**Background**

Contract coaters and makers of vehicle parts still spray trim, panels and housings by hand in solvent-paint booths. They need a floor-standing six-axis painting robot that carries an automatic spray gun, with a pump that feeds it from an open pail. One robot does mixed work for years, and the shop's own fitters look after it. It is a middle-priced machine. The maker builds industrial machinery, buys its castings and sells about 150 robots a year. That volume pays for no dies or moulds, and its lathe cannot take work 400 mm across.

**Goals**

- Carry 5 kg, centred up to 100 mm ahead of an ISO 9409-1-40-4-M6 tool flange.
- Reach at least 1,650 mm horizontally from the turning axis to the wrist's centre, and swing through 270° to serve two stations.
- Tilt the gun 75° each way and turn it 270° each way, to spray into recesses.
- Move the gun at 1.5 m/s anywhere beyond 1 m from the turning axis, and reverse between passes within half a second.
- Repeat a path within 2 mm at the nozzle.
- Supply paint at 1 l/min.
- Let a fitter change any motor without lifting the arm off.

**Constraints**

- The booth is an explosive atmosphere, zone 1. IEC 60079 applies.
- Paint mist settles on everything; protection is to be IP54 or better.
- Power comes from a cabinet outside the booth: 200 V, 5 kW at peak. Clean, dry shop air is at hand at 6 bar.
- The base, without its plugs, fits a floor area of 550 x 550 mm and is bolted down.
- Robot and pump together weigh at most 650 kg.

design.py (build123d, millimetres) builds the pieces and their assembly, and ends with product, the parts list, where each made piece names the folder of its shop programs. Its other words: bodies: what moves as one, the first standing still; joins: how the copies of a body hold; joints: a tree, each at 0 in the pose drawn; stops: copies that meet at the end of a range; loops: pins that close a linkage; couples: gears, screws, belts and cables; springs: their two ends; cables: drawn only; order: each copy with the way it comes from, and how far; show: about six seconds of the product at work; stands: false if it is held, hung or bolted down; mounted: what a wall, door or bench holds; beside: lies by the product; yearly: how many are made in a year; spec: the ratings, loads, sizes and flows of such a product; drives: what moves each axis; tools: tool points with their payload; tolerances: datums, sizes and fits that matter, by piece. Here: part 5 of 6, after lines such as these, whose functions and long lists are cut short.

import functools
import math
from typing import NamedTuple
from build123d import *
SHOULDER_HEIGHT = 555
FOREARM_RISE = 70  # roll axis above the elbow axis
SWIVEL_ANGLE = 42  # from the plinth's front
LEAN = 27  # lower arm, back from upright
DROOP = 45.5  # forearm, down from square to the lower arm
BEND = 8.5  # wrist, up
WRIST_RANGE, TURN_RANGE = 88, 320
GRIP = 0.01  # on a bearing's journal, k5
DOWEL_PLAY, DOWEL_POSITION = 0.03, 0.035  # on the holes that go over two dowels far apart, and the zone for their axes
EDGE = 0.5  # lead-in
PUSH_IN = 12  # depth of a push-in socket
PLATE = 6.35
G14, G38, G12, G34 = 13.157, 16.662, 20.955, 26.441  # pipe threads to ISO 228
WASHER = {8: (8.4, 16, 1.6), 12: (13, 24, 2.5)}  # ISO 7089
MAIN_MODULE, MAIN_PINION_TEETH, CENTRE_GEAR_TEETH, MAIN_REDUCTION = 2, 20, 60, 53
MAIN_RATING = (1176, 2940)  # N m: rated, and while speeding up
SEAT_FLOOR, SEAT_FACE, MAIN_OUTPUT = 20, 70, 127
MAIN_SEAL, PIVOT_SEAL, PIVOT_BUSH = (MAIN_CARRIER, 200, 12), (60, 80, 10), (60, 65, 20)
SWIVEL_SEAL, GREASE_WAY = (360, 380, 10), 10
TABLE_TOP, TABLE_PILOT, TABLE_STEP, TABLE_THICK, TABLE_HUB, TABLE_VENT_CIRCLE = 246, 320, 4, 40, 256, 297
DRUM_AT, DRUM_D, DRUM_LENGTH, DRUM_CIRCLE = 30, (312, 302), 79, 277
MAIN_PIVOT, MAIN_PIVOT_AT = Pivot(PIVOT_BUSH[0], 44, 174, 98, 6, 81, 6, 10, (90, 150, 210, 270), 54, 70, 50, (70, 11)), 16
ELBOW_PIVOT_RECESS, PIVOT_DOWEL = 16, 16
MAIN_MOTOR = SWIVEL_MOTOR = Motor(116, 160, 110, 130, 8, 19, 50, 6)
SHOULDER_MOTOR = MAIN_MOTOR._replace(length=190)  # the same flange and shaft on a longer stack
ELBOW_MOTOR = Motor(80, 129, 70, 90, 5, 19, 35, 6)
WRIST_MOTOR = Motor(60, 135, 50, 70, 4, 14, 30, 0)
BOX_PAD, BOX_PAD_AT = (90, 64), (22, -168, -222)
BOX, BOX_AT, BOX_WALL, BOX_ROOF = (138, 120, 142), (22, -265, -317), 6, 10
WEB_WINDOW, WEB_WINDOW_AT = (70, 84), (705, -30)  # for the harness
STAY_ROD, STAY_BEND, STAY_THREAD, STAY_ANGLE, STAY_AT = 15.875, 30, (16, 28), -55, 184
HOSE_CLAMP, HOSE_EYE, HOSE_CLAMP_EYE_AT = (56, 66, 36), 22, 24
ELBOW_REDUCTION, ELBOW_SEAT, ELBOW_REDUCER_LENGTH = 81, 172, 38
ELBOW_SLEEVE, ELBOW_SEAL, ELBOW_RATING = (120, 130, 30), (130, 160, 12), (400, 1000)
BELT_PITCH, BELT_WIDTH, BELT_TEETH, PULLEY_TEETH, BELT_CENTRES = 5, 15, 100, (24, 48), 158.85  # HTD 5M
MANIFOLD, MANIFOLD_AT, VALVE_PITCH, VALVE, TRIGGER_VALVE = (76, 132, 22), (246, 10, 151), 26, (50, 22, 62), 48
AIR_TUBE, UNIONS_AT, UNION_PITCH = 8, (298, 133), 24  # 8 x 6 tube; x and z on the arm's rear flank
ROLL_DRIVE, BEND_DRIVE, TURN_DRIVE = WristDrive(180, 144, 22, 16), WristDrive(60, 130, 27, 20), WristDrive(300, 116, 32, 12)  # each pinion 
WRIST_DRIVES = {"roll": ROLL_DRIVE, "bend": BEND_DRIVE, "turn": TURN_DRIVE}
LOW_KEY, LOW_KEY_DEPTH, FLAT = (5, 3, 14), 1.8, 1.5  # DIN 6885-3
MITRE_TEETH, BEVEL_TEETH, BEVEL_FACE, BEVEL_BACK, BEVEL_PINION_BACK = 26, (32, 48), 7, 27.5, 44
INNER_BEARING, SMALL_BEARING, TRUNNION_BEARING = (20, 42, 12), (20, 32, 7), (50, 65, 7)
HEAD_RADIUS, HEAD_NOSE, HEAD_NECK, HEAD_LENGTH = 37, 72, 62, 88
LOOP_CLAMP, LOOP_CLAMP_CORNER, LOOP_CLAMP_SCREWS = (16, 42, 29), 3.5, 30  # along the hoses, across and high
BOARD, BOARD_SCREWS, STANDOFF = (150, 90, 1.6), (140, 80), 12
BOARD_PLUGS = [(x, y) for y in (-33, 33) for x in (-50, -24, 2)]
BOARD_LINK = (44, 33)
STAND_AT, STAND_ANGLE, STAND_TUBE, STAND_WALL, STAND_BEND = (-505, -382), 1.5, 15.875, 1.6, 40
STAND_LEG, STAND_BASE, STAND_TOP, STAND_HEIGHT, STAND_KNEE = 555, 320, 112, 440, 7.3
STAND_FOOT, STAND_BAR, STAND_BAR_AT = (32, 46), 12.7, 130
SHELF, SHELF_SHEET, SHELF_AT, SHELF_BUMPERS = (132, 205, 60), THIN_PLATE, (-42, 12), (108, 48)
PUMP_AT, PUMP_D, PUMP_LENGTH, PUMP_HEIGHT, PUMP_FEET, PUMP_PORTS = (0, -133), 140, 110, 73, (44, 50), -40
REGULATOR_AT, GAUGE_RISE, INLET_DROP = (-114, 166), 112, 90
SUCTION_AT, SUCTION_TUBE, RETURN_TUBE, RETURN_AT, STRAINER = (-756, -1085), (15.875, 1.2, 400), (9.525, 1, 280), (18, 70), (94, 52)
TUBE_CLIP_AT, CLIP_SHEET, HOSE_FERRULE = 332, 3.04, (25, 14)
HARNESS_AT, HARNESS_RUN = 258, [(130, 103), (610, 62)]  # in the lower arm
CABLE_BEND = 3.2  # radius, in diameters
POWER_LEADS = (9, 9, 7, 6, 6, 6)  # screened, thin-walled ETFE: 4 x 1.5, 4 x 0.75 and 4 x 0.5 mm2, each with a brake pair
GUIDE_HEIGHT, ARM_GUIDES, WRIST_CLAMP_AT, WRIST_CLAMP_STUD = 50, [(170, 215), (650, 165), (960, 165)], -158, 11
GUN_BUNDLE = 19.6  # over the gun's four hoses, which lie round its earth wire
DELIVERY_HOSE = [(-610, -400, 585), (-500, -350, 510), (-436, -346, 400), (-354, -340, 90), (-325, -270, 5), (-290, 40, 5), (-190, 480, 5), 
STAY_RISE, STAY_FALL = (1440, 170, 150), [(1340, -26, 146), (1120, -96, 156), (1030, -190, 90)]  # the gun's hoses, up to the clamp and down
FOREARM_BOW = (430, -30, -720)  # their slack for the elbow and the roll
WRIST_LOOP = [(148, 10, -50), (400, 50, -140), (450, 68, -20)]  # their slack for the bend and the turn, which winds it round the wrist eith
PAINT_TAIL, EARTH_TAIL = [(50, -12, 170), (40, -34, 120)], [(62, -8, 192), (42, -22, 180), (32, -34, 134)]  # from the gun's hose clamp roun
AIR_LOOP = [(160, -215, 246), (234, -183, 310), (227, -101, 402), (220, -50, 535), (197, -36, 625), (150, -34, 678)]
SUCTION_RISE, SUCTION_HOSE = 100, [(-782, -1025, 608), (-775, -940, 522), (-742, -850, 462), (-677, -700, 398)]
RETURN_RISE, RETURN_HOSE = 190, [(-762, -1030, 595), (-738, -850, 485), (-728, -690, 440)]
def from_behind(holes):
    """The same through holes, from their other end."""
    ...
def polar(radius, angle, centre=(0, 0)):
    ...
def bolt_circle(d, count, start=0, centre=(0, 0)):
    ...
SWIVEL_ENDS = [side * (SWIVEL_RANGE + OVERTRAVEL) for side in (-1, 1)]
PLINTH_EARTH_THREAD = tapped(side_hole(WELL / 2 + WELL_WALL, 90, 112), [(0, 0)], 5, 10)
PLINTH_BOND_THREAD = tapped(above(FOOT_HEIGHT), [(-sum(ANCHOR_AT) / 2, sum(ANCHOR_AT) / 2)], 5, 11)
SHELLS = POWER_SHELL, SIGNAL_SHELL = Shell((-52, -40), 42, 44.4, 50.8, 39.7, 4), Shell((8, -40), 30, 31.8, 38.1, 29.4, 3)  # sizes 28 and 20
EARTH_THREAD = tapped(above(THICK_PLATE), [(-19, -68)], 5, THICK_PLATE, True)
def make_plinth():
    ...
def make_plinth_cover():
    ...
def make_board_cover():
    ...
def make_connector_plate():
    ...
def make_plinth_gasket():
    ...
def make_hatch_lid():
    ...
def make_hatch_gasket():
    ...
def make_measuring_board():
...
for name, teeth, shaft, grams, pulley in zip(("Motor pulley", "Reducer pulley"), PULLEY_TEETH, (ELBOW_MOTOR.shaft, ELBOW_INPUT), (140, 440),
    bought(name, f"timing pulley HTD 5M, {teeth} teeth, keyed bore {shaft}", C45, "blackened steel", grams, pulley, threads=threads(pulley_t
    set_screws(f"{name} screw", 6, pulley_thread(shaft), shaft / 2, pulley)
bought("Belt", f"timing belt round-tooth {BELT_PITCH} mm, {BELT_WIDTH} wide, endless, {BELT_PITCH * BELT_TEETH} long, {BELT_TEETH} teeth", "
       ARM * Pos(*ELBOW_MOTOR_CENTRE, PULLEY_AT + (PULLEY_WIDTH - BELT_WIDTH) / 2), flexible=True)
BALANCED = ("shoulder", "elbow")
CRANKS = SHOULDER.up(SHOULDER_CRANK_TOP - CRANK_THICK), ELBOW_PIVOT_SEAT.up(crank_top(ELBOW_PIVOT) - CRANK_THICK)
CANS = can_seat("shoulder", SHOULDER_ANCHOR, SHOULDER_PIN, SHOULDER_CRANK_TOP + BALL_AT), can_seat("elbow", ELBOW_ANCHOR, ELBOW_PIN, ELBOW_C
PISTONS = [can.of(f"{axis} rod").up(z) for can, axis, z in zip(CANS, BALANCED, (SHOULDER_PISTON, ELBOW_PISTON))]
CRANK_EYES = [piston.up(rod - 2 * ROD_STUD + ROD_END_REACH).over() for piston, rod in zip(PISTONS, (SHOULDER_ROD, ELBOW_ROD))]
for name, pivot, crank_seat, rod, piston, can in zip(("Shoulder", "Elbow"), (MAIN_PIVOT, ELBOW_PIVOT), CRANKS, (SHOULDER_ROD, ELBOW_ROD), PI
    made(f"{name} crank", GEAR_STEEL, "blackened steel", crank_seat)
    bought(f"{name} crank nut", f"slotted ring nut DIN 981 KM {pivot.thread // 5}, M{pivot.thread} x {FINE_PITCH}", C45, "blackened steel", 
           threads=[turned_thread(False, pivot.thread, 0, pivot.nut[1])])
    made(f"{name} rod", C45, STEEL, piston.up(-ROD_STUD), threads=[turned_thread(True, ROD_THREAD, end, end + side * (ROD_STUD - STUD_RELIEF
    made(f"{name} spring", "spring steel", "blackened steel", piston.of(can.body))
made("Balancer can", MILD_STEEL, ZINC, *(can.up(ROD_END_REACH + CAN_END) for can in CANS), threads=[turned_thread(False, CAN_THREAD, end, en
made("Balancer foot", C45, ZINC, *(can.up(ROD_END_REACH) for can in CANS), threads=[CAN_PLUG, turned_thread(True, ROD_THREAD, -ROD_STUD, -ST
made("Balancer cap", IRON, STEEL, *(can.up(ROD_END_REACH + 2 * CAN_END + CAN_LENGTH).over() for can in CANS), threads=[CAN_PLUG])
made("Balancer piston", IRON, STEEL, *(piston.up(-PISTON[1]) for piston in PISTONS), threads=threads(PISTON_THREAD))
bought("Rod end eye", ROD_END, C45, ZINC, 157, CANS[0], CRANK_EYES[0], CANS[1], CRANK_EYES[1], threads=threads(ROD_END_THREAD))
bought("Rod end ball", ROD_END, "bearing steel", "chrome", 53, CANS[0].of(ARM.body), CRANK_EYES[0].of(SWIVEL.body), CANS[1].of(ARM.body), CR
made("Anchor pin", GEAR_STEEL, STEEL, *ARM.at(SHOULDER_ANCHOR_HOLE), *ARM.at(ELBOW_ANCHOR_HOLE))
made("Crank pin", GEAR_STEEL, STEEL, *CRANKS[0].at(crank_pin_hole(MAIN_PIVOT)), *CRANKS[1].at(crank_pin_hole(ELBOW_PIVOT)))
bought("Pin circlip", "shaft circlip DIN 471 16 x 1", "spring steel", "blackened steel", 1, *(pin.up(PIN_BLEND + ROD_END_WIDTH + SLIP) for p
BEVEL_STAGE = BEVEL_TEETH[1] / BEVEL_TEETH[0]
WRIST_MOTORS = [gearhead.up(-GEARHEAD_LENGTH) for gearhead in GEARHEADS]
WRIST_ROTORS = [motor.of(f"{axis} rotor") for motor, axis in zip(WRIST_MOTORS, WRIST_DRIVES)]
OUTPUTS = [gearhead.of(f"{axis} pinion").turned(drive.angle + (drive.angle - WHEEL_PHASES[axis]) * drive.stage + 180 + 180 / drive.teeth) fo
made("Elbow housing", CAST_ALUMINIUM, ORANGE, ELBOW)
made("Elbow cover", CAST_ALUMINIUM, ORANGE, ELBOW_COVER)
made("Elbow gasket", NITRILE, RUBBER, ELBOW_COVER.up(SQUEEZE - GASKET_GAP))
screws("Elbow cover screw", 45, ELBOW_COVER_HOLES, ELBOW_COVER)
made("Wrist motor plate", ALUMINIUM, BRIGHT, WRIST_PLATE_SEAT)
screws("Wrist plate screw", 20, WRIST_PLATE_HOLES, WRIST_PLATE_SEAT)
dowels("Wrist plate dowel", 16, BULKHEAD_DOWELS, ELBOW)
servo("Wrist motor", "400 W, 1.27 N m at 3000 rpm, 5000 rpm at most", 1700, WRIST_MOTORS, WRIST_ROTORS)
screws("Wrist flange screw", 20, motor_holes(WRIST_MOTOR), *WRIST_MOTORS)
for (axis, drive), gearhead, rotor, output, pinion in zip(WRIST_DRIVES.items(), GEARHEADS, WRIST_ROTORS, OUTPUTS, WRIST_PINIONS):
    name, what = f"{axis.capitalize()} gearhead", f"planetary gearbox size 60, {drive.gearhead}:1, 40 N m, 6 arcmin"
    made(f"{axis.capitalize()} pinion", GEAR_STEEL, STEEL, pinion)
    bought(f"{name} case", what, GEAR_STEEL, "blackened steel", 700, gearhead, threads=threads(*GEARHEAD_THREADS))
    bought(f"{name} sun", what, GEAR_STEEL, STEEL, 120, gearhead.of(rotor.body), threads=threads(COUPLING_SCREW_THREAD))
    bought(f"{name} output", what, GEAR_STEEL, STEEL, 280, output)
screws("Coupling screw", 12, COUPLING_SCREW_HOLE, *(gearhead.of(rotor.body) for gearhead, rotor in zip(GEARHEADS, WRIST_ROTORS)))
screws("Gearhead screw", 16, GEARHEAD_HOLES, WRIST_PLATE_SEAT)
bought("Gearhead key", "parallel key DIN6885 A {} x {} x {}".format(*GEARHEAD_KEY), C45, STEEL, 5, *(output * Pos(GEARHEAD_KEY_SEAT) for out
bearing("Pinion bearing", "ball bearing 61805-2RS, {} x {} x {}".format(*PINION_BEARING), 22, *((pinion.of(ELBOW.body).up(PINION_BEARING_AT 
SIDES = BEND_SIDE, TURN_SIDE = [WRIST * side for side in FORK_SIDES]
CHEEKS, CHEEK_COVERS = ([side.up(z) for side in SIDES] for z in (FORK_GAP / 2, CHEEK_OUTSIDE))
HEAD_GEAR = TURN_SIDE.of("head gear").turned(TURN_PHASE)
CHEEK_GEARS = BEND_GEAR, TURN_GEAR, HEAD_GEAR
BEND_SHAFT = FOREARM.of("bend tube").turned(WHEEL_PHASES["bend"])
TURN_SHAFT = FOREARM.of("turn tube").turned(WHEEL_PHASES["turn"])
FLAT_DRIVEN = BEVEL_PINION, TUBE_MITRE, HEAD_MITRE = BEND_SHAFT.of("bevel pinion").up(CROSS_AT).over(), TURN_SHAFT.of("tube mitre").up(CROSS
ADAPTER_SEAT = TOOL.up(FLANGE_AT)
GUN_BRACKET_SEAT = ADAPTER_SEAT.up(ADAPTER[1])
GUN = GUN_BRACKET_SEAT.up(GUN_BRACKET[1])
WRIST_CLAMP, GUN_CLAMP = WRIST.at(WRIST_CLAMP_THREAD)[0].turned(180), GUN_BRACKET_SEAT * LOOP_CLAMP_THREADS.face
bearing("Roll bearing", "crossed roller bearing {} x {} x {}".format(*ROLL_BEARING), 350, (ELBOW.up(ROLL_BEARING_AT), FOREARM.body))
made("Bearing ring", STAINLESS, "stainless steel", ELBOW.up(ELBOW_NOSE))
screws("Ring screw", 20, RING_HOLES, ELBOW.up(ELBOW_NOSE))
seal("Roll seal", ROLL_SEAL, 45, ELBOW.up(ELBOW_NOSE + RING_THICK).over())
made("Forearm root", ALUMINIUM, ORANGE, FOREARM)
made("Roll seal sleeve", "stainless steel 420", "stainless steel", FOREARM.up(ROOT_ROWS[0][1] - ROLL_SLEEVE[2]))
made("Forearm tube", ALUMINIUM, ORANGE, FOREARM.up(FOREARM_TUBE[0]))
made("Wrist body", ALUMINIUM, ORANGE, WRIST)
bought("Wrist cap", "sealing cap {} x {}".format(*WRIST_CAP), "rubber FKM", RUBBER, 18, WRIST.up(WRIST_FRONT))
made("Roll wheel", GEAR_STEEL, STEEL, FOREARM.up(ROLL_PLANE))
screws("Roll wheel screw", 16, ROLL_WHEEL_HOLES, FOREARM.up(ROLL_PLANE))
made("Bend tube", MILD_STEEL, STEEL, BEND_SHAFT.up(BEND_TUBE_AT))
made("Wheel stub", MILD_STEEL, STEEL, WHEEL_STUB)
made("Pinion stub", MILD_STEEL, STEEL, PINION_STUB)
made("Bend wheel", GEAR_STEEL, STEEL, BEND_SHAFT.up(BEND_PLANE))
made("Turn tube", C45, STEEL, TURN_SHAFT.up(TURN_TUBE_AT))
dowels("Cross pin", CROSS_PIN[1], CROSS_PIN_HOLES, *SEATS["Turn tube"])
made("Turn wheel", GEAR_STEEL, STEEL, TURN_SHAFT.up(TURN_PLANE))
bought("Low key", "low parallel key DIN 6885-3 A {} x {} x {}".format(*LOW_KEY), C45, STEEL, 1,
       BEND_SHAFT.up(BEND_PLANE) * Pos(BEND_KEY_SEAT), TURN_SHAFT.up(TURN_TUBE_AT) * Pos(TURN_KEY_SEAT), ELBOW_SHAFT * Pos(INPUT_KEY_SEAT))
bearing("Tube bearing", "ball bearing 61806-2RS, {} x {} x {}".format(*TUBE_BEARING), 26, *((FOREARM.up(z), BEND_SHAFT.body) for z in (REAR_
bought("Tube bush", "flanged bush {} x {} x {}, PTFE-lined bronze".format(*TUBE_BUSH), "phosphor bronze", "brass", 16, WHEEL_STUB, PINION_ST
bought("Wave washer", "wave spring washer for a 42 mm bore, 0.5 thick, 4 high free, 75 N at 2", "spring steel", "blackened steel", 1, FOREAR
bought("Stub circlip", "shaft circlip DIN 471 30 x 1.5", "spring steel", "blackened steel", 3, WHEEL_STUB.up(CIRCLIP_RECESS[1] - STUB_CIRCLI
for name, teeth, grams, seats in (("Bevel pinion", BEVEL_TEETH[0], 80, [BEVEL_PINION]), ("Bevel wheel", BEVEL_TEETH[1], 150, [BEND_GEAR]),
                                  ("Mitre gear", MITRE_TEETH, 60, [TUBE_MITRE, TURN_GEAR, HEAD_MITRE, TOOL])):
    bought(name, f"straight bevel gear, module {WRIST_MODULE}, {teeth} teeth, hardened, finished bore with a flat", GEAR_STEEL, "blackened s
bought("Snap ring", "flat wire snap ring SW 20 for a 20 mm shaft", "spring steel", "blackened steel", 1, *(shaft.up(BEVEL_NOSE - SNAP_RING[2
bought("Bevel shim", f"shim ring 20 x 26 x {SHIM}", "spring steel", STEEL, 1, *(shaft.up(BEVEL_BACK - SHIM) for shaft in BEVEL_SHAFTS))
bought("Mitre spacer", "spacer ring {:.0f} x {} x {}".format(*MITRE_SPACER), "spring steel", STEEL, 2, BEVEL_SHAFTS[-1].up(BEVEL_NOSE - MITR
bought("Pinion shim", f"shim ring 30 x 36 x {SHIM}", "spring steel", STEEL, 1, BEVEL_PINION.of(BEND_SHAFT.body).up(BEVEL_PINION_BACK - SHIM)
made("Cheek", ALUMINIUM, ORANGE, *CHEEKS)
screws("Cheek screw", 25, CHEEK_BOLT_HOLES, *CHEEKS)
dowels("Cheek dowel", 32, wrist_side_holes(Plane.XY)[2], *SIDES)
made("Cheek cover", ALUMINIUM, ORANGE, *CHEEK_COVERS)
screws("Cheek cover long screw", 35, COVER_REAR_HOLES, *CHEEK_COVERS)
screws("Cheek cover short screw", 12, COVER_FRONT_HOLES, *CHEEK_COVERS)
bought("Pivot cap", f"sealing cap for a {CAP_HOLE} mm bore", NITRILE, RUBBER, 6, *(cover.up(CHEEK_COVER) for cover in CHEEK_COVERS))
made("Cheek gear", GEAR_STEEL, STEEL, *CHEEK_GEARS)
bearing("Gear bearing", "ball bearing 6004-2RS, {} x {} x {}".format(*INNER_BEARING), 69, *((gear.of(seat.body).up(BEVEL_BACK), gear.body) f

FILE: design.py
bearing("Small bearing", "ball bearing 61804-2RS, {} x {} x {}".format(*SMALL_BEARING), 19,
        *((gear.of(WRIST.body).up(CHEEK_OUTSIDE), gear.body) for gear in CHEEK_GEARS), *((HEAD.up(z), TOOL.body) for z in (BEVEL_BACK, NOSE_END - SMALL_BEARING[2])))
bearing("Trunnion bearing", "ball bearing 61810-2RS, {} x {} x {}".format(*TRUNNION_BEARING), 52, *((cheek, HEAD.body) for cheek in CHEEKS))
made("Wrist head", ALUMINIUM, ORANGE, HEAD)
made("Trunnion gear", GEAR_STEEL, STEEL, HEAD * FORK_SIDES[0])
screws("Trunnion gear screw", 12, TRUNNION_GEAR_HOLES, HEAD * FORK_SIDES[0])
made("Wrist nose", ALUMINIUM, BRIGHT, HEAD)
screws("Nose screw", 30, NOSE_HOLES, HEAD)
made("Tool flange", STAINLESS, "stainless steel", TOOL)
dowels("Flange dowel", 16, FLANGE_DOWEL, TOOL)
made("Gun adapter", ALUMINIUM, BLACK, ADAPTER_SEAT)
screws("Adapter screw", 25, ADAPTER_HOLES, ADAPTER_SEAT)
made("Gun bracket", ALUMINIUM, BRIGHT, GUN_BRACKET_SEAT)
screws("Gun bracket screw", 16, GUN_BRACKET_HOLES, GUN_BRACKET_SEAT)
bought("Spray gun body", "automatic air spray gun", ALUMINIUM, BRIGHT, 450, GUN)
bought("Spray gun barrel", "automatic air spray gun", "acetal (POM)", "black plastic", 400, GUN)
standard("Gun screw", "ISO4026", 6, 16, *(GUN_BRACKET_SEAT * hole.face.offset(-1) for hole in GUN_SCREW_THREADS))
# The two clamps keep the loop's length between them, and its pull off the gun's push-in ports
LOOP_CLAMP_KIND = "split hose clamp with rubber liner, for a bundle of 18 to 20 mm"
bought("Wrist hose clamp", f"{LOOP_CLAMP_KIND}, on an M8 standoff", ALUMINIUM, BRIGHT, 56, WRIST_CLAMP, threads=stud(WRIST_CLAMP_THREAD.d, WRIST_CLAMP_STUD))
bought("Gun hose clamp", LOOP_CLAMP_KIND, ALUMINIUM, BRIGHT, 35, GUN_CLAMP)
screws("Gun clamp screw", 35, LOOP_CLAMP_HOLES, GUN_CLAMP)

# ---- Paint pump and suction set
STAND = (BASE * Pos(STAND_AT)).turned(STAND_ANGLE)
SHELF_TOP = STAND * Pos(*SHELF_AT, STAND_HEIGHT + STAND_TUBE / 2 + SHELF_SHEET)
PUMP, SUCTION = SHELF_TOP * Pos(PUMP_AT), BASE * Pos(SUCTION_AT)
(REGULATOR,), (SUCTION_ELBOW,) = PUMP.at(PUMP_OUTLET), PUMP.at(PUMP_INLET)
SUCTION_FOOT, RETURN_FOOT = SUCTION.up(STRAINER[1] - 14), SUCTION * Pos(RETURN_AT[0], 0, RETURN_AT[1])
made("Pump stand", MILD_STEEL, "chrome", STAND)
made("Stand bar", MILD_STEEL, "chrome", STAND.up(STAND_BAR_AT))
made("Pump shelf", MILD_STEEL, "chrome", SHELF_TOP.over())
bought("Stand foot", "rubber ferrule for 16 mm tube", "rubber", RUBBER, 22, *(STAND * Plane(end, z_dir=Vector(knee) - Vector(end)) for end, knee in (STAND_PATH[:2], STAND_PATH[:-3:-1])))
bought("Shelf bumper", "push-in rubber bumper 22 x 16", "rubber", RUBBER, 7, *SHELF_TOP.over().at(SHELF_BUMPER_HOLES))
bought("Paint pump", "air-driven double diaphragm paint pump, 1.5 l/min, 7 bar", ALUMINIUM, BRIGHT, 3700, PUMP, threads=threads(PUMP_THREADS, PUMP_INLET, PUMP_OUTLET, PUMP_AIR_PORT, PUMP_COCK_PORT))
screws("Pump screw", 12, SHELF_PUMP_HOLES, SHELF_TOP.over())
bought("Paint regulator", "paint pressure regulator G3/8 with riser and return cock", ALUMINIUM, BRIGHT, 850, REGULATOR, threads=stud(G38, 10) + threads(GAUGE_PORT))
bought("Paint gauge", "pressure gauge 63 mm, 0 to 6 bar, G1/4", STAINLESS, "chrome", 160, *REGULATOR.at(GAUGE_PORT), threads=stud(G14, 10))
bought("Air regulator", "air pressure regulator G1/4", "zinc", "dark grey paint", 170, *PUMP.at(PUMP_AIR_PORT), threads=stud(G14, 9))
bought("Drain cock", "mini ball valve G1/4", "brass", "brass", 110, *PUMP.at(PUMP_COCK_PORT), threads=stud(G14, 9))
bought("Suction elbow", "long elbow hose fitting G1/2", STAINLESS, "chrome", 260, SUCTION_ELBOW, threads=stud(G12, 12))

bought("Strainer", "suction strainer, nickel-plated, 50 mesh, for a 16 mm tube", "brass", "chrome", 220, SUCTION)
made("Suction tube", BRASS, "brass", SUCTION_FOOT)
made("Return tube", BRASS, "brass", RETURN_FOOT)
made("Tube clip", BRASS, "brass", SUCTION.up(TUBE_CLIP_AT))
bought("Hose ferrule", "crimp ferrule for a 16 x 22 hose", STAINLESS, "chrome", 10, SUCTION_FOOT.up(SUCTION_TUBE[2]))

# ---- Greasing: fresh grease goes in at a nipple while the plug is out
bought("Grease nipple", "grease nipple R1/4, DIN 71412 A, straight", MILD_STEEL, ZINC, 13,
       *((seat * port.face).up(EDGE) for seat, port in ((TABLE, TABLE_GREASE[0][0]), (DRUM, DRUM_GREASE[0][0]), (ELBOW, ELBOW_GREASE))), threads=stud(G14, 8))
bought("Grease plug", "taper screw plug DIN 906 R1/4", MILD_STEEL, ZINC, 6,
       *((seat * port.face).up(-1) for seat, port in ((TABLE, TABLE_GREASE[1][0]), (DRUM, DRUM_GREASE[1][0]), (WRIST, WRIST_GREASE))), threads=stud(G14, 8))

# ---- Earthing; the last two screws take the booth's bonding leads
EARTH_POINTS = [*CONNECTOR_PLATE.at(from_behind(EARTH_THREAD)), *BASE.at(PLINTH_EARTH_THREAD), ARM.at(ARM_EARTH_THREAD)[0].turned(90), GUN_BRACKET_SEAT.at(GUN_EARTH_THREAD)[0].turned(90)]
BOND_POINTS = [*BASE.at(PLINTH_BOND_THREAD), *SHELF_TOP.over().at(SHELF_BOND_THREAD)]
EARTH_LUGS = [point.up(LOCK_WASHER[2]) for point in EARTH_POINTS]
bought("Earth lock washer", "serrated lock washer DIN 6798 A 5.3", "spring steel", ZINC, 0.3, *EARTH_POINTS, *BOND_POINTS)
bought("Earth lug", "angled ring cable lug M5 for 2.5 mm2", "copper", "copper", 2, *EARTH_LUGS)
standard("Earth screw", "ISO4762", EARTH_THREAD.d, 10, *(lug.up(LUG_THICK) for lug in EARTH_LUGS), *(point.up(LOCK_WASHER[2]) for point in BOND_POINTS))


def placed(name, piece=None):
    if piece is None:
        norm, size, length = SCREWS[name]
        piece = {"ISO4762": make_cap_screw, "ISO7380": make_button_screw, "ISO4026": make_set_screw, "ISO2338": make_dowel}[norm](size, length)
    return [seat.place * piece for seat in SEATS[name]]


# ======================================================================== Joints and gearing
def copies(name, lot=0, lots=1):
    count = len(SEATS[name]) // lots
    return [f"{name}-{k + 1}" for k in range(lot * count, (lot + 1) * count)]


def unit(name, number=1):
    """The parts of one bought unit."""
    return [f"{part}-{number}" for part in PIECES if part.startswith(f"{name} ") and "grams" in PIECES[part]]


SEAT_OF = {copy: seat for name in SEATS for copy, seat in zip(copies(name), SEATS[name])}
BODIES = {body: [copy for copy, seat in SEAT_OF.items() if seat.body == body] for body in dict.fromkeys(seat.body for seat in SEAT_OF.values())}


def joined(how, name, *hosts):
    """Joins each copy to the nearest of the hosts on its body."""
    beside = {copy: [host for kind in hosts for host in copies(kind) if SEAT_OF[host].body == SEAT_OF[copy].body] for copy in copies(name)}
    return [[copy, min(near, key=lambda host: (SEAT_OF[host].point() - SEAT_OF[copy].point()).length), how] for copy, near in beside.items() if near]


PRESSED = {
    "Swivel seal": ["Plinth"], "Pivot seal": ["Plinth", "Lower arm"], "Pivot bush": ["Lower arm"], "Elbow seal": ["Lower arm"], "Roll seal": ["Bearing ring"], "Pivot cap": ["Cheek cover"], "Hose grommet": ["Box bracket"],
    "Drum dowel": ["Swivel housing"], "Housing dowel": ["Swivel table"], "Wrist plate dowel": ["Elbow housing"], "Cheek dowel": ["Wrist body"], "Flange dowel": ["Tool flange"], "Cross pin": ["Turn tube"],
    "Main pivot dowel": ["Swivel table", "Shoulder drum"], "Elbow pivot dowel": ["Elbow housing"],
    "Roll bearing outer ring": ["Elbow housing"], "Roll bearing inner ring": ["Forearm root"],
    "Tube bearing inner ring": ["Wheel stub", "Pinion stub"], "Tube bush": ["Wheel stub", "Pinion stub"],
    "Gear bearing outer ring": ["Cheek", "Wrist head"], "Gear bearing inner ring": ["Cheek gear"],
    "Small bearing outer ring": ["Cheek cover", "Wrist nose"], "Small bearing inner ring": ["Cheek gear", "Tool flange"],
    "Trunnion bearing outer ring": ["Cheek"], "Trunnion bearing inner ring": ["Wrist head"],
    "Bend wheel": ["Wheel stub"], "Turn wheel": ["Turn tube"], "Bevel wheel": ["Cheek gear"], "Mitre gear": ["Cheek gear", "Tool flange", "Turn tube"],
    "Pinion bearing outer ring": ["Elbow housing"], "Pinion bearing inner ring": ["Roll pinion", "Bend pinion", "Turn pinion"],
    "Roll pinion": ["Roll gearhead output"], "Bend pinion": ["Bend gearhead output"], "Turn pinion": ["Turn gearhead output"],
    "Anchor pin": ["Lower arm"], "Crank pin": ["Shoulder crank", "Elbow crank"], "Main cable bush": ["Cable tube", "Main pivot"], "Elbow cable bush": ["Elbow pivot"],
    "Elbow seal sleeve": ["Elbow housing"], "Elbow buffer": ["Elbow housing"], "Roll seal sleeve": ["Forearm root"], "Wrist cap": ["Wrist body"], "Stand foot": ["Pump stand"],
}
# Cap screws are of grade 12.9 and take medium threadlocker, as do the ring nuts and the balancers' threads. Pipe threads, screws that pass into a purged room, and the
# metal joints of table, drum, reducers, main motors, bearing ring and cheeks take liquid sealant. Gears run in grease
JOINS = [
    *(join for name, hosts in PRESSED.items() for join in joined("press", name, *hosts)),
    *(join for axis in WRIST_DRIVES for join in joined("clamp", f"{axis.capitalize()} gearhead sun", "Wrist motor rotor")),
    *joined("clamp", "Hose clamp", "Hose stay"), *joined("tie", "Cable tie", "Tie post"), *joined("crimp", "Hose ferrule", "Suction tube"),
    ["Tube bearing outer ring-2", "Wrist body-1", "press"],  # it locates the bend tube; the rear bearing slides in its seat, and the wave washer preloads both
    *joined("snap", "Snap ring", "Cheek gear", "Tool flange"), *joined("snap", "Stub circlip", "Wheel stub"), *joined("snap", "Pin circlip", "Anchor pin", "Crank pin"),
    *joined("snap", "Shelf bumper", "Pump shelf"),
    *joined("weld", "Forearm root", "Forearm tube"), *joined("weld", "Wrist body", "Forearm tube"),
    *joined("weld", "Wheel stub", "Bend tube"), *joined("weld", "Pinion stub", "Bend tube"),
    *joined("weld", "Stand bar", "Pump stand"), *joined("weld", "Pump shelf", "Pump stand"),
    *joined("solder", "Suction tube", "Tube clip"), *joined("solder", "Return tube", "Tube clip"), *joined("solder", "Strainer", "Suction tube"),
]


def hinge(on, seat, name=None, **more):
    return {"name": name or seat.body, "type": "hinge", "on": on.body, "moves": seat.body, "at": figures(seat.point()), "axis": figures(seat.way()), **more}


def geared(follows, drive, ratio, *between, **more):
    return {"follows": follows, "drive": drive, "ratio": ratio, "between": list(between), **more}


AXES = ("swivel", "shoulder", "elbow", "roll", "bend", "turn")
STOP_ANGLES = {"swivel": [end - SWIVEL_ANGLE for end in SWIVEL_ENDS], "shoulder": [end - LEAN for end in LEAN_ENDS], "elbow": [DROOP - end for end in DROOP_ENDS[::-1]]}
STOP_PAIRS = {"swivel": [[buffer, "Swivel table-1"] for buffer in copies("Stop buffer", 0, 2)], "shoulder": [[buffer, "Shoulder crank-1"] for buffer in copies("Stop buffer", 1, 2)],
              "elbow": [["Elbow buffer-1", "Lower arm-1"]] * 2}


def main_axis(name, on, seat, low, high):
    return hinge(on, seat, name, range=[low, high], after={other: 0 for other in AXES if other != name})


JOINTS = [
    main_axis("swivel", BASE, SWIVEL.up(TABLE_TOP - SEAT_FACE), *STOP_ANGLES["swivel"]),
    main_axis("shoulder", SWIVEL, ARM.up(DRUM_AT + SEAT_FACE), *STOP_ANGLES["shoulder"]),
    main_axis("elbow", ARM, ELBOW_CASE.of(ELBOW.body), *STOP_ANGLES["elbow"]),
    main_axis("roll", ELBOW, FOREARM.up(ROLL_BEARING_AT), -WRIST_RANGE, WRIST_RANGE),
    main_axis("bend", FOREARM, TURN_SIDE.of(HEAD.body), -WRIST_RANGE - BEND, WRIST_RANGE - BEND),
    main_axis("turn", HEAD, TOOL.up(HEAD_LENGTH), -TURN_RANGE, TURN_RANGE),
    *(hinge(SWIVEL, seat) for seat in (*SEATS["Main reducer centre gear"], *MAIN_ROTORS)),
    *(hinge(ARM, seat) for seat in (ELBOW_SHAFT, ELBOW_ROTOR)),
    *(hinge(ELBOW, seat) for seat in (*OUTPUTS, *WRIST_ROTORS, BEND_SHAFT.up(BEND_PLANE), TURN_SHAFT.up(TURN_PLANE))),
    *(hinge(FOREARM, seat) for seat in CHEEK_GEARS),
    *(hinge(link, gear) for link, gear in zip((FOREARM, FOREARM, HEAD), FLAT_DRIVEN)),
    *(hinge(ARM, can * Plane.ZX) for can in CANS),
    *(hinge(can, piston, type="slide") for can, piston in zip(CANS, PISTONS)),
]
LOOPS = [
    *({"between": [eye.body, crank_seat.body], "at": figures(eye.point()), "axis": figures(ARM.way())} for eye, crank_seat in zip(CRANK_EYES, CRANKS)),
    *({"between": [shaft.body, gear.body], "at": figures(gear.point(SMALL_BEARING[0] / 2 - FLAT, 0, back - 3)), "axis": figures(gear.way())}
      for shaft, gear, back in zip((BEND_SHAFT, TURN_SHAFT, HEAD_GEAR), FLAT_DRIVEN, (BEVEL_PINION_BACK, BEVEL_BACK, BEVEL_BACK))),
]
COUPLES = [
    *(couple for k, (axis, sign) in enumerate(zip(MAIN_AXES, (1, -1)), 1) for couple in (
        geared(f"{axis} centre gear", axis, sign * MAIN_REDUCTION, f"Main reducer centre gear-{k}", f"Main reducer carrier-{k}", unit=True),
        geared(f"{axis} rotor", f"{axis} centre gear", -CENTRE_GEAR_TEETH / MAIN_PINION_TEETH, f"Main pinion-{k}", f"Main reducer centre gear-{k}"))),
    geared("elbow input", "elbow", -ELBOW_REDUCTION, "Elbow reducer input-1", "Elbow reducer carrier-1", unit=True),
    {"follows": "elbow rotor", "drive": "elbow input", "between": ["Motor pulley-1", "Reducer pulley-1"], "belt": "Belt-1"},
    geared("roll pinion", "roll", -ROLL_DRIVE.stage, "Roll pinion-1", "Roll wheel-1"),
    geared("bend gear", "bend", 1, "Cheek gear-1", "Trunnion gear-1"),
    geared("bevel pinion", "bend gear", -BEVEL_STAGE, "Bevel pinion-1", "Bevel wheel-1"),
    geared("bend pinion", "bend tube", -BEND_DRIVE.stage, "Bend pinion-1", "Bend wheel-1"),
    geared("head mitre", "turn", -1, "Mitre gear-3", "Mitre gear-4"),
    geared("turn gear", "head gear", -1, "Cheek gear-2", "Cheek gear-3"),
    geared("tube mitre", "turn gear", -1, "Mitre gear-1", "Mitre gear-2"),
    geared("turn pinion", "turn tube", -TURN_DRIVE.stage, "Turn pinion-1", "Turn wheel-1"),
    *(geared(f"{axis} rotor", f"{axis} pinion", drive.gearhead, f"{axis.capitalize()} gearhead sun-1", f"{axis.capitalize()} gearhead output-1", unit=True) for axis, drive in WRIST_DRIVES.items()),
]


def driven(joint, motor, number, torque, ratio, speed, bears, **more):
    """The gearing passes four fifths of the motor's torque, whose peak is three times its rating. The driver limits both to what the gearing bears."""
    rated, peak = (min(round(0.8 * torque * ratio * times), limit) for times, limit in zip((1, 3), bears))
    return {"joint": joint, "by": [f"{motor} stator-{number}", f"{motor} rotor-{number}"], "rated": rated, "peak": peak, "speed": speed, "brake": True, **more}


MAIN_RATIO = MAIN_REDUCTION * CENTRE_GEAR_TEETH / MAIN_PINION_TEETH
AXIS_DRIVES = [
    driven("swivel", "Swivel motor", 1, 4.77, MAIN_RATIO, 112, (MAIN_RATING[0], 1200)),  # its peak is held to what the forearm bears in a sideways jam
    driven("shoulder", "Shoulder motor", 1, 9.55, MAIN_RATIO, 112, MAIN_RATING),
    driven("elbow", "Elbow motor", 1, 2.39, ELBOW_REDUCTION * PULLEY_TEETH[1] / PULLEY_TEETH[0], 112, ELBOW_RATING),
    driven("roll", "Wrist motor", 1, 1.27, ROLL_DRIVE.gearhead * ROLL_DRIVE.stage, 360, (40, 80)),
    driven("bend", "Wrist motor", 2, 1.27, BEND_DRIVE.gearhead * BEND_DRIVE.stage * BEVEL_STAGE, 360, (26, 52), **{"with": "roll"}),
    driven("turn", "Wrist motor", 3, 1.27, TURN_DRIVE.gearhead * TURN_DRIVE.stage, 700, (12, 24), **{"with": "bend"}),  # its motor turns with the roll as well
]


# ======================================================================== Cables and hoses
def via(seat, *points):
    return [(seat.body, seat.point(*point)) for point in points]


def lane(trunk, offset):
    """The corners of a cable that runs beside a harness's centre line, without twist."""
    points = [point for _, point in trunk]
    ways = [(b - a).normalized() for a, b in zip(points, points[1:])]
    side, corners_passed = Plane((0, 0, 0), z_dir=ways[0]).from_local_coords(offset), []
    for (body, point), before, after in zip(trunk, ways[:1] + ways, ways + ways[-1:]):
        side -= before * (side.dot(before + after) / before.dot(before + after))
        corners_passed.append((body, point + side))
    return corners_passed

def cable(d, finish, route, free=False, hanging=False):
    """A laid cable runs straight and rounds the route's corners; a hanging one rounds them as widely as it can; a free one sweeps through them."""
    legs = [b - a for (_, a), (_, b) in zip(route, route[1:])]
    ways = [leg.normalized() for leg in legs]
    stations = [(*route[0], ways[0])]
    for (body, point), before, after, *beside in zip(route[1:], ways, ways[1:], legs, legs[1:]):
        reach = CABLE_BEND * d * math.tan(math.radians(before.get_angle(after)) / 2)
        if hanging and reach > 0.01:
            reach = max(reach, 0.48 * min(leg.length for leg in beside))
        stations += [(body, point, (before + after).normalized())] if free or reach < 1 else [(body, point - before * reach, before), (body, point + after * reach, after)]
    return {"d": d, "finish": finish, "through": [[body, figures(point), figures(way)] for body, point, way in (*stations, (*route[-1], ways[-1]))]}


def into(socket, lead):
    return via(socket, (0, 0, lead), (0, 0, 0))


def pushed_into(mouth, lead=CABLE_BEND * AIR_TUBE + 1):
    return via(mouth, (0, 0, lead), (0, 0, -PUSH_IN))


def fed_into(route, seat, source):
    """The two corners by which a cable that lies flat before a hollow pivot turns into it, from the side of source."""
    offset = route[0][1] - seat.point()
    offset -= seat.way() * offset.dot(seat.way())
    offset += seat.way() * offset.dot(seat.way(*source).normalized()) / 2
    return [(seat.body, seat.point(*source) + offset), (seat.body, seat.point() + offset), *route]


HARNESS = [*via(BASE, (0, 0, 90)), *via(SWIVEL, (0, 0, 285), (92, 0, 340), (92, 28, 395), (92, 28, SHOULDER_HEIGHT), (0, 28, SHOULDER_HEIGHT)),
           *via(ARM, (0, 0, HARNESS_AT), *((*spot, HARNESS_AT) for spot in HARNESS_RUN), (*WEB_WINDOW_AT, HARNESS_AT), (*WEB_WINDOW_AT, 70), (820, WEB_WINDOW_AT[1], 70))]
TO_HOUSING, TO_SHOULDER, TO_ARM = 2, 4, 9  # how many of its corners a cable passes before it leaves
ELBOW_HARNESS = [*via(ARM, (*ELBOW_CENTRE, 90)), *via(ELBOW, (79, -FOREARM_RISE, 0), (79, -8, -50), (62, 0, -120))]
ELBOW_MOUTH_SEAT = ARM * Pos(*ELBOW_CENTRE, 50)
MOTOR_SOCKETS = [[seat * socket for socket in motor_sockets(motor)] for motor, seats in ((SWIVEL_MOTOR, MAIN_MOTORS[:1]), (SHOULDER_MOTOR, MAIN_MOTORS[1:]), (ELBOW_MOTOR, [ELBOW_MOTOR_SEAT]), (WRIST_MOTOR, WRIST_MOTORS)) for seat in seats]
POWER_TAIL, SIGNAL_TAIL = (socket.up(-SOCKET_TAIL).over() for socket in SOCKETS)
# The wrist's six leads lie round the purge hose; the other lines lie round these. To change the elbow's belt, the wrist's leads are unplugged and drawn back through its pivot.
*MAIN_LANES, VALVE_LANE, AIR_LANE, VENT_LANE = (polar(15, angle) for angle in (330, 0, 250, 280, 180, 205, 153, 110, 60))
MOTOR_LANES, GUN_LANES = MAIN_LANES + bolt_circle(14.4, 6), bolt_circle(GUN_BUNDLE - AIR_TUBE, 4, 180)[::-1]
# From the wrist's clamp to the gun's, the hoses and the earth wire hang free as one loop in spiral wrap: its corners only give its length at rest. The wrap is left out
GUN_HOSES = [*via(GUIDES[1], (-45, 0, GUIDE_HEIGHT), (-10, 0, GUIDE_HEIGHT)), *via(GUIDES[2], (10, 0, GUIDE_HEIGHT), (120, 0, GUIDE_HEIGHT)), *via(ARM, STAY_RISE),
             *via(STAY_CLAMP, *((0, HOSE_CLAMP_EYE_AT, z) for z in (65, 20, -20, -55))), *via(ARM, *STAY_FALL), *via(WRIST, FOREARM_BOW),
             *via(WRIST_CLAMP, *((x, 0, GUIDE_HEIGHT) for x in (-200, -10, 10, 68))), *via(WRIST, *WRIST_LOOP), *via(GUN_CLAMP, *((x, 0, LOOP_CLAMP[2] / 2) for x in (10, -10, -30)))]
LUG_MOUTHS = [lug * Pos(LUG_MOUTH) for lug in EARTH_LUGS]


def up_the_arm(offset, source, corners_passed=None):
    return fed_into(lane(HARNESS, offset)[:corners_passed], BASE.up(38), source)


def over_the_elbow(offset):
    return fed_into(lane(ELBOW_HARNESS, offset), ELBOW_MOUTH_SEAT, (-80, -12, 0))


def motor_lead(axis, resolver):
    socket, k = MOTOR_SOCKETS[axis][resolver], 2 * axis + resolver
    if resolver:
        x, y = BOARD_PLUGS[axis]
        start = via(BOARD_SEAT, (x, y, BOARD[2]), *([(x, y, 30), (x + 12, 46, 30)] if y < 0 else [(x, y, 60)]))
    else:
        start = into(POWER_TAIL * Pos(polar(12, 60 * axis)), 30)[::-1]
    route = start + up_the_arm(MOTOR_LANES[k], (90, 0, 0) if resolver else (0, 90, 0), (TO_HOUSING, TO_SHOULDER, TO_ARM, None, None, None)[axis])
    if axis == 1:
        route += [(SWIVEL.body, socket.point(0, 0, 30) + SWIVEL.way(0, -75, 0))]
    if axis > 2:
        route += over_the_elbow(MOTOR_LANES[k])
        route[-1] = ELBOW.body, route[-1][1] + ELBOW.way(0, 0, -30)
    return cable(5 if resolver else POWER_LEADS[axis], "#2f7a3a plastic" if resolver else "#e2701c plastic", route + into(socket, (34, 30, 26, 37, 37, 37)[axis]))


def to_the_gun(start, k, lead, tail=()):
    return cable(AIR_TUBE, "white plastic", start + lane(GUN_HOSES, GUN_LANES[k]) + via(TOOL, *tail) + pushed_into(GUN * GUN_MOUTHS[k], lead), hanging=True)


def from_union(union):
    return pushed_into(union * UNION_MOUTHS[1])[::-1] + via(union.over(), (0, union.point().Z - 52, 70))


def from_valve(k):
    """The tube from a valve to its union in the arm's rear flank; it passes under the elbow's balancer."""
    outlet, (corner, end) = VALVES[k] * valve_outlet(VALVE[2] if k else TRIGGER_VALVE), pushed_into(ARM_UNIONS[k] * UNION_MOUTHS[1])
    across = corner[1] - outlet.point()
    route = pushed_into(outlet, across.dot(outlet.way()))[::-1]
    return cable(AIR_TUBE, "blue plastic", route + [(ARM.body, corner[1] - ARM.way() * across.dot(ARM.way()))] * bool(k) + [corner, end])


def valve_socket(k, side):
    return VALVES[k] * Plane((side * VALVE[0] / 2, 0, 30), z_dir=(side, 0, 0))


CABLES = [
    *(motor_lead(axis, resolver) for axis in range(6) for resolver in (0, 1)),
    cable(6, "grey plastic", into(BOARD_SEAT * Pos(*BOARD_LINK, BOARD[2]), 70)[::-1] + into(SIGNAL_TAIL * Pos(-8, -5), 60)),
    cable(3, "green and yellow plastic", into(POWER_TAIL * Pos(0, 3), 12)[::-1] + into(LUG_MOUTHS[0], 10)),
    cable(3, "green and yellow plastic", into(POWER_TAIL * Pos(0, -3), 12)[::-1] + into(LUG_MOUTHS[1], 10)),
    cable(3, "green and yellow plastic", into(LUG_MOUTHS[2], 20)[::-1] + GUN_HOSES + via(TOOL, *EARTH_TAIL) + into(LUG_MOUTHS[3], 12), hanging=True),
    cable(4, "grey plastic", into(SIGNAL_TAIL * Pos(-4, 8), 30)[::-1] + up_the_arm(VENT_LANE, (0, 90, 0), TO_HOUSING) + via(SWIVEL, (84, 0, 300)) + into(SEATS["Relief valve"][0] * Pos(FLOW_SWITCH_AT), -64)),
    cable(4, "grey plastic", into(PRESSURE_SWITCH.up(SWITCH_LENGTH), 15)[::-1] + into(SIGNAL_TAIL * Pos(2, -10), 39)),
    cable(6, "grey plastic", into(SIGNAL_TAIL * Pos(6, 6), 30)[::-1] + up_the_arm(VALVE_LANE, (0, 90, 0), -2) + via(ARM, (*WEB_WINDOW_AT, 140), (400, -40, 140)) + into(valve_socket(3, 1), 50)),
    *(cable(4, "grey plastic", into(valve_socket(k + 1, side), 20)[::-1] + into(valve_socket(k, side), 20)) for k, side in enumerate((-1, 1, -1))),
    cable(8, "blue plastic", from_union(*SEATS["Purge air union"]) + up_the_arm((0, 0), (0, 90, 0)) + over_the_elbow((0, 0))),
    cable(8, "blue plastic", from_union(AIR_UNION) + up_the_arm(AIR_LANE, (0, 90, 0), TO_HOUSING)[:-1] + via(COLUMN, (0, 0, BOX_PAD_AT[2])) + via(BOX_BRACKET, (0, 0, -80))
          + pushed_into(BOX_ELBOW * BOX_ELBOW_MOUTH, BOX_PAD_AT[2] - BOX_AT[2] + PLATE + BOX_ELBOW_MOUTH.origin.Z)),
    cable(12, RUBBER, via(BOX_ELBOW, (FERRULE_END, 0, ELBOW_RISE), (FERRULE_END + 20, 0, ELBOW_RISE)) + via(SWIVEL, *AIR_LOOP) + into(AIR_COCK * Pos(COCK_OUTLET), 25), free=True),
    cable(AIR_TUBE, "blue plastic", pushed_into(AIR_COCK * COCK_MOUTH)[::-1] + via(AIR_COCK * COCK_MOUTH, (80, 0, 26)) + pushed_into(MANIFOLD_ELBOW * MANIFOLD_INLET, 30)),
    *(from_valve(k) for k in range(4)),
    *(to_the_gun(pushed_into(ARM_UNIONS[k] * UNION_MOUTHS[0], 45 - 9 * k)[::-1], k, lead) for k, lead in enumerate((20, 15, 30))),
    cable(AIR_TUBE, "white plastic", pushed_into(ARM_UNIONS[3] * UNION_MOUTHS[0])[::-1] + pushed_into(FLOW_SEAT * PILOT_INLET, 45)),
    cable(AIR_TUBE, "white plastic", via(REGULATOR * Pos(DELIVERY_OUTLET), (0, 0, 0), (0, 30, 0)) + via(BASE, *DELIVERY_HOSE) + via(GUIDES[0], *((x, 0, GUIDE_HEIGHT) for x in (-120, -10, 10, 60)))
          + via(FLOW_SEAT * PAINT_INLET, (0, 0, 60)) + pushed_into(FLOW_SEAT * PAINT_INLET, 5), free=True),
    to_the_gun(pushed_into(FLOW_SEAT * PAINT_OUTLET)[::-1], 3, 26, PAINT_TAIL),
    cable(22, RUBBER, into(SUCTION_FOOT.up(SUCTION_TUBE[2]), SUCTION_RISE)[::-1] + via(BASE, *SUCTION_HOSE) + via(SUCTION_ELBOW, (INLET_MOUTH[0] - 30, 0, INLET_DROP), INLET_MOUTH), free=True),
    cable(8, "white plastic", into(RETURN_FOOT.up(RETURN_TUBE[2]), RETURN_RISE)[::-1] + via(BASE, *RETURN_HOSE) + via(REGULATOR * Pos(RETURN_OUTLET), (-50, 0, 0), (0, 0, 0)), free=True),
]


# ======================================================================== Order of assembly
def put(names, *moves, like=None):
    """One step. The moves lead from the place outward, in the coordinates of the first copy; a number is a move along its z."""
    names = [names] if isinstance(names, str) else names
    path = [SEAT_OF[like or names[0]].way(*(move if isinstance(move, tuple) else (0, 0, move))) for move in moves]
    if len(path) == 1:
        return [{"put": names, "from": figures(path[0].normalized()), "travel": round(path[0].length)}]
    return [{"put": names, **({"path": [figures(move) for move in path]} if path else {})}]


def each(name, move, *lot):
    """A step for each way from which copies of this piece come."""
    ways = {}
    for copy in copies(name, *lot):
        ways.setdefault(tuple(round(v, 2) for v in SEAT_OF[copy].way()), []).append(copy)
    return [step for names in ways.values() for step in put(names, move)]


def fasten(name, *lot):
    return each(name, SCREWS[name][2] + 2, *lot)


def built(first, steps, *moves):
    """A group that is built aside on its first copy, and then put in."""
    lead = first if isinstance(first, str) else first[0]
    return [{"group": f"{lead} group", "steps": put(first) + steps}, *put(f"@{lead} group", *moves, like=lead)]


def main_gearing(k):
    pivot = each("Main pivot dowel", 18, k, 2) + put(("Cable tube-1", "Main pivot-1")[k], 80) + fasten("Main pivot screw", k, 2) + put(f"Main cable bush-{k + 1}", 15)
    return pivot + put(unit("Main reducer", k + 1), 190) + fasten("Main case screw", k, 2) + put(f"Grease nipple-{k + 1}", 12) + put(f"Grease plug-{k + 1}", 12)


def earthing(k):
    return put(f"Earth lock washer-{k}", 5) + (put(f"Earth lug-{k}", 5) if k <= len(EARTH_LUGS) else []) + put(f"Earth screw-{k}", 12)

def main_motor(k, travel):
    pinion = put(f"Motor key-{k + 1}", (10, 0, 0)) + put(f"Main pinion-{k + 1}", 60) + fasten("Main pinion screw", k, 2)
    return built(unit(f"{MAIN_AXES[k].capitalize()} motor"), pinion, -travel) + fasten("Main flange screw", k, 2)


def balancer(k, travel):
    """The spring goes in unloaded, from the foot's end. A jig draws the rod out by its eye while the foot is screwed in; jacking studs then hold it until the eyes are on their pins."""
    name = BALANCED[k].capitalize()
    can = (put(f"Balancer cap-{k + 1}", -30) + put(f"{name} spring-1", -420) + built(f"{name} rod-1", put(f"Balancer piston-{k + 1}", -30), -620) + put(unit("Rod end", 2 * k + 2), -30)
           + put(f"Balancer foot-{k + 1}", -30) + put(unit("Rod end", 2 * k + 1), -30))
    return (built(f"{name} crank-1", put(f"Crank pin-{k + 1}", 25), 110) + put(f"{name} crank nut-1", 30) + built(f"Balancer can-{k + 1}", can, (0, travel, 0))
            + put([f"Pin circlip-{k + 1}", f"Pin circlip-{k + 3}"], 10))


def wrist_drive(k, axis):
    steps_aside = put(unit("Wrist motor", k + 1), -40) + fasten("Wrist flange screw", k, 3) + put(f"Coupling screw-{k + 1}", 40) + put(f"Gearhead key-{k + 1}", (10, 0, 0))
    return built(unit(f"{axis.capitalize()} gearhead"), steps_aside, -70) + fasten("Gearhead screw", k, 3) + put(f"{axis.capitalize()} pinion-1", 40)


def gear_bearings(number):
    return put(unit("Gear bearing", number), -30) + put(unit("Small bearing", number), 15) + put(f"Bevel shim-{number}", -20)


BASE_ORDER = (
    put("Plinth-1") + each("Stop buffer", 50, 0, 2) + fasten("Stop screw", 0, 2) + earthing(2) + earthing(5) + put("Swivel seal-1", -20) + put("Pivot seal-1", 120)
    + built("Swivel table-1", main_gearing(0), -180) + fasten("Plinth carrier screw") + main_motor(0, 70)
    + fasten("Housing dowel") + put("Swivel housing-1", 200) + fasten("Housing screw") + put("Relief valve-1", 30)
    + put("Box bracket-1", 30) + fasten("Box bracket screw") + put("Hose grommet-1", 30) + built("Air box-1", put("Box lid-1", 10) + fasten("Box lid screw") + put("Box elbow-1", 15), (0, -160, 0)) + fasten("Air box screw")
    + fasten("Drum dowel") + built("Shoulder drum-1", main_gearing(1), 200) + fasten("Drum screw") + main_motor(1, 280))
ARM_ORDER = (
    built("Lower arm-1", put("Pivot bush-1", -80) + put("Pivot seal-2", 70) + put("Anchor pin-1", 110) + put("Anchor pin-2", 40), 130) + each("Arm carrier washer", 120) + fasten("Arm carrier screw")
    + put("Stop buffer-3", 45, (-20, 0, 0), 70) + put("Stop buffer-4", 45, (20, 0, 0), 70) + each("Stop screw", 120, 1, 2) + balancer(0, 120) + each("Tie post", 130)
    + put(unit("Elbow reducer"), -110) + fasten("Elbow case screw") + put("Elbow seal-1", -20)
    # The bent stay has room to be screwed in only before the elbow housing is on.
    + built("Hose stay-1", put("Stay nut-1", -30), (*polar(30, STAY_ANGLE), 0)))
HEAD_ORDER = (
    built("Wrist nose-1", put(unit("Small bearing", 4), -15) + put(unit("Small bearing", 5), 15) + put("Tool flange-1", 120) + put("Bevel shim-4", -20) + put("Mitre gear-4", -20) + put("Snap ring-4", -10), 90)
    + fasten("Nose screw"))
FOREARM_ORDER = (
    put("Forearm root-1", -50) + put("Wrist body-1", 50) + put("Roll seal sleeve-1", -90) + put("Wave washer-1", -20)
    + built("Bend tube-1", put("Wheel stub-1", -30) + put("Pinion stub-1", -30) + put(unit("Tube bearing", 1), -40) + put("Low key-1", (6, 0, 0)) + put("Tube bush-1", -20), -760)
    + put(unit("Tube bearing", 2), 110) + put("Pinion shim-1", -110) + put("Bevel pinion-1", -110) + put("Tube bush-2", -110)
    + built("Turn tube-1", put("Bevel shim-5", -20) + put("Mitre gear-1", -20) + put("Mitre spacer-1", -10) + put("Cross pin-2", 23), 860))
WRIST_ORDER = (
    put("Wrist cap-1", 15) + put("Grease plug-3", 12) + fasten("Cheek dowel")
    + built("Cheek-1", put(unit("Trunnion bearing", 1), -15) + built("Cheek gear-1", gear_bearings(1), 50) + put("Bevel wheel-1", -20) + put("Snap ring-1", -10), 60) + fasten("Cheek screw", 0, 2)
    + built("Wrist head-1", HEAD_ORDER, (-120, 0, 0)) + built("Cheek-2", put(unit("Trunnion bearing", 2), -15), 40) + fasten("Cheek screw", 1, 2)
    + put("Trunnion gear-1", 30) + fasten("Trunnion gear screw")
    + [step for k in (2, 3) for step in built(f"Cheek gear-{k}", gear_bearings(k) + put(f"Mitre gear-{k}", -20) + put(f"Snap ring-{k}", -10), 60)]
    + each("Cheek cover", 20) + fasten("Cheek cover long screw") + fasten("Cheek cover short screw") + each("Pivot cap", 10))
ELBOW_ORDER = (
    fasten("Elbow pivot dowel") + put("Elbow pivot-1", 30) + fasten("Elbow pivot screw") + put("Elbow cable bush-1", 15) + put("Elbow seal sleeve-1", 220) + put("Elbow buffer-1", 35) + put("Grease nipple-3", 12)
    + [step for k in (1, 2, 3) for step in put(unit("Pinion bearing", k), -300)] + put(unit("Roll bearing"), 20) + put("Bearing ring-1", 20) + fasten("Ring screw") + put("Roll seal-1", -20)
    + built("Forearm tube-1", FOREARM_ORDER, 140) + put("Roll wheel-1", -340) + fasten("Roll wheel screw")
    # The wheels are a light push fit; a mandrel through the wrist's open front backs their shafts.
    + put("Bend wheel-1", -280) + put("Stub circlip-1", -260) + put("Low key-2", (6, 0, 0), -260) + put("Turn wheel-1", -260) + put("Cross pin-1", 23, (-240, 0, 0)) + WRIST_ORDER + fasten("Wrist plate dowel")
    + built("Wrist motor plate-1", [step for k, axis in enumerate(WRIST_DRIVES) for step in wrist_drive(k, axis)], -290) + each("Wrist plate screw", 240))
BELT_ORDER = (
    put("Low key-3", (6, 0, 0), -70) + put("Reducer pulley-1", -80) + put("Reducer pulley screw-1", 20, (-40, 0, 0))
    + built(unit("Elbow motor"), put("Motor key-3", (10, 0, 0)) + put("Motor pulley-1", -40) + fasten("Motor pulley screw") + put("Motor plate-1", 50) + fasten("Elbow flange screw"), 180)
    + put("Belt tensioner-1", 40) + each("Motor plate washer", 30) + fasten("Motor plate screw")
    + [{"put": ["Belt-1"], "in_place": "wound"}]  # it is endless: slipped over the pulleys while the plate's screws are slack
    + balancer(1, -100))
COVER_ORDER = (
    built("Manifold-1", put("Manifold elbow-1", 15) + each("Air transducer", 10) + each("Trigger valve", 10) + fasten("Valve screw"), 60) + fasten("Manifold screw")
    + put(copies("Supply union")[1:], 25) + put("Flow regulator-1", 15) + each("Hose guide", 15) + earthing(3)
    + [{"put": copies("Cable tie"), "in_place": "tied"}] + put("Elbow gasket-1", 20) + put("Elbow cover-1", 20) + fasten("Elbow cover screw") + put("Hood gasket-1", -90) + put("Hood-1", -90) + fasten("Hood screw") + put("Air cock-1", 35)
    + built("Seam strap-1", put("Arm gasket-1", 10) + put("Arm cover-1", 10) + put("Foot cover-1", 10) + fasten("Seam screw"), 20) + fasten("Arm cover screw")
    + put("Dome gasket-1", 10) + put("Dome-1", 10) + fasten("Dome screw")
    + put("Hose clamp-1", (0, 40, 0))
    + put("Housing gasket-1", (40, 0, 0)) + put("Housing cover-1", (40, 0, 0)) + fasten("Housing cover screw") + each("Plinth gasket", 20) + each("Plinth cover", 20)
    + built("Board cover-1", each("Board standoff", 10) + put("Measuring board-1", 10) + fasten("Board screw"), 40)
    + built("Connector plate-1", [step for name in ("Power socket", "Signal socket") for step in each(name, 25) + fasten(f"{name} screw")] + each("Purge air union", 25) + put("Supply union-1", 25)
            + each("Pressure switch", 15) + earthing(1), 60)
    + fasten("Plinth cover screw") + put("Hatch gasket-1", 20) + put("Hatch lid-1", 20) + fasten("Hatch screw"))
GUN_ORDER = (
    fasten("Flange dowel") + put("Gun adapter-1", 20) + fasten("Adapter screw") + built("Gun bracket-1", earthing(4), 20) + fasten("Gun bracket screw") + put(unit("Spray gun"), 25) + fasten("Gun screw")
    + put("Wrist hose clamp-1", 15) + put("Gun hose clamp-1", 15) + fasten("Gun clamp screw"))
PUMP_ORDER = (
    built("Pump stand-1", put("Stand bar-1", (0, 30, 0)) + put("Pump shelf-1", -80) + each("Stand foot", -40) + each("Shelf bumper", 15) + earthing(6) + put("Paint pump-1", 20) + fasten("Pump screw")
          + [step for name in ("Paint regulator", "Paint gauge", "Air regulator", "Drain cock", "Suction elbow") for step in each(name, 20)], (-200, 0, 0))
    + built("Suction tube-1", put("Tube clip-1", 120) + put("Return tube-1", 280) + put("Strainer-1", -20) + put("Hose ferrule-1", 20), 100))
ORDER = BASE_ORDER + ARM_ORDER + built("Elbow housing-1", ELBOW_ORDER, (-240, 0, 0)) + fasten("Elbow carrier screw") + BELT_ORDER + COVER_ORDER + GUN_ORDER + PUMP_ORDER


def close_positions(holes):
    return {"features": [{"at": figures(holes.face.from_local_coords((*spot, -holes.depth / 2))), "position": DOWEL_POSITION} for spot in holes.spots]}


def stroke(*angles, seconds):
    return {"move": dict(zip(AXES, angles)), "seconds": seconds}


if __name__ == "__main__":
    assembly = Compound(children=[
        *placed("Plinth", make_plinth()),  # Plinth
        *placed("Plinth cover", make_plinth_cover()),  # Plinth cover
        *placed("Board cover", make_board_cover()),  # Board cover
        *placed("Connector plate", make_connector_plate()),  # Connector plate
        *placed("Plinth gasket", make_plinth_gasket()),  # Plinth gasket
        *placed("Plinth cover screw"),  # Plinth cover screw
        *placed("Hatch lid", make_hatch_lid()),  # Hatch lid
        *placed("Hatch gasket", make_hatch_gasket()),  # Hatch gasket
        *placed("Hatch screw"),  # Hatch screw
        *placed("Measuring board", make_measuring_board()),  # Measuring board
        *placed("Board standoff", make_standoff()),  # Board standoff
        *placed("Board screw"),  # Board screw
        *placed("Power socket", make_socket(POWER_SHELL)),  # Power socket
        *placed("Power socket screw"),  # Power socket screw
        *placed("Signal socket", make_socket(SIGNAL_SHELL)),  # Signal socket
        *placed("Signal socket screw"),  # Signal socket screw
        *placed("Earth lock washer", make_earth_lock_washer()),  # Earth lock washer
        *placed("Earth lug", make_earth_lug()),  # Earth lug
        *placed("Earth screw"),  # Earth screw
        *placed("Purge air union", make_union(G12)),  # Purge air union
        *placed("Supply union", make_union(G14)),  # Supply union
        *placed("Pressure switch", make_pressure_switch()),  # Pressure switch
        *placed("Swivel seal", make_seal(*SWIVEL_SEAL)),  # Swivel seal
        *placed("Pivot seal", make_seal(*PIVOT_SEAL)),  # Pivot seal
        *placed("Swivel table", make_swivel_table()),  # Swivel table
        *placed("Shoulder drum", make_shoulder_drum()),  # Shoulder drum
        *placed("Drum screw"),  # Drum screw
        *placed("Drum dowel"),  # Drum dowel
        *placed("Cable tube", make_cable_tube()),  # Cable tube
        *placed("Main pivot", make_main_pivot()),  # Main pivot
        *placed("Main cable bush", make_cable_bush(MAIN_PIVOT)),  # Main cable bush
        *placed("Main pivot dowel", make_dowel(MAIN_PIVOT.dowel + GRIP, PIVOT_DOWEL)),  # Main pivot dowel
        *placed("Main pivot screw"),  # Main pivot screw
        *placed("Main reducer case", make_main_reducer_case()),  # Main reducer case
        *placed("Main reducer carrier", make_main_reducer_carrier()),  # Main reducer carrier
        *placed("Main reducer centre gear", make_centre_gear()),  # Main reducer centre gear
        *placed("Main reducer seal", make_seal(*MAIN_SEAL)),  # Main reducer seal
        *placed("Main case screw"),  # Main case screw
        *placed("Plinth carrier screw"),  # Plinth carrier screw
        *placed("Arm carrier washer", make_washer(WASHER[12])),  # Arm carrier washer
        *placed("Arm carrier screw"),  # Arm carrier screw
        *placed("Pivot bush", make_pivot_bush()),  # Pivot bush
        *placed("Swivel motor housing", make_motor_housing(SWIVEL_MOTOR)),  # Swivel motor housing
        *placed("Swivel motor stator", make_motor_stator(SWIVEL_MOTOR)),  # Swivel motor stator
        *placed("Swivel motor rotor", make_motor_rotor(SWIVEL_MOTOR)),  # Swivel motor rotor
        *placed("Swivel motor brake", make_motor_brake(SWIVEL_MOTOR)),  # Swivel motor brake
        *placed("Swivel motor resolver", make_motor_resolver(SWIVEL_MOTOR)),  # Swivel motor resolver
        *placed("Shoulder motor housing", make_motor_housing(SHOULDER_MOTOR)),  # Shoulder motor housing
        *placed("Shoulder motor stator", make_motor_stator(SHOULDER_MOTOR)),  # Shoulder motor stator
        *placed("Shoulder motor rotor", make_motor_rotor(SHOULDER_MOTOR)),  # Shoulder motor rotor
        *placed("Shoulder motor brake", make_motor_brake(SHOULDER_MOTOR)),  # Shoulder motor brake
        *placed("Shoulder motor resolver", make_motor_resolver(SHOULDER_MOTOR)),  # Shoulder motor resolver
        *placed("Main flange screw"),  # Main flange screw
        *placed("Main pinion", make_main_pinion()),  # Main pinion
        *placed("Main pinion screw"),  # Main pinion screw
        *placed("Swivel housing", make_swivel_housing()),  # Swivel housing
        *placed("Housing screw"),  # Housing screw
        *placed("Housing dowel"),  # Housing dowel
        *placed("Housing cover", make_housing_cover()),  # Housing cover
        *placed("Housing gasket", make_housing_gasket()),  # Housing gasket
        *placed("Housing cover screw"),  # Housing cover screw
        *placed("Relief valve", make_relief_valve()),  # Relief valve
        *placed("Box bracket", make_box_bracket()),  # Box bracket
        *placed("Box bracket screw"),  # Box bracket screw
        *placed("Hose grommet", make_hose_grommet()),  # Hose grommet
        *placed("Air box", make_air_box()),  # Air box
        *placed("Air box screw"),  # Air box screw
        *placed("Box lid", make_box_lid()),  # Box lid
        *placed("Box lid screw"),  # Box lid screw
        *placed("Box elbow", make_box_elbow()),  # Box elbow
        *placed("Lower arm", make_lower_arm()),  # Lower arm
        *placed("Arm cover", make_arm_cover()),  # Arm cover
        *placed("Foot cover", make_foot_cover()),  # Foot cover
        *placed("Arm gasket", make_arm_gasket()),  # Arm gasket
        *placed("Arm cover screw"),  # Arm cover screw
        *placed("Seam strap", make_seam_strap()),  # Seam strap
        *placed("Seam screw"),  # Seam screw
        *placed("Dome gasket", make_dome_gasket()),  # Dome gasket
        *placed("Dome", make_dome()),  # Dome
        *placed("Dome screw"),  # Dome screw
        *placed("Hood", make_hood()),  # Hood
        *placed("Hood gasket", make_hood_gasket()),  # Hood gasket
        *placed("Hood screw"),  # Hood screw
        *placed("Air cock", make_air_cock()),  # Air cock
        *placed("Manifold", make_manifold()),  # Manifold
        *placed("Manifold screw"),  # Manifold screw
        *placed("Manifold elbow", make_manifold_elbow()),  # Manifold elbow
        *placed("Air transducer", make_valve(VALVE[2])),  # Air transducer
        *placed("Trigger valve", make_valve(TRIGGER_VALVE)),  # Trigger valve
        *placed("Valve screw"),  # Valve screw
        *placed("Flow regulator", make_flow_regulator()),  # Flow regulator
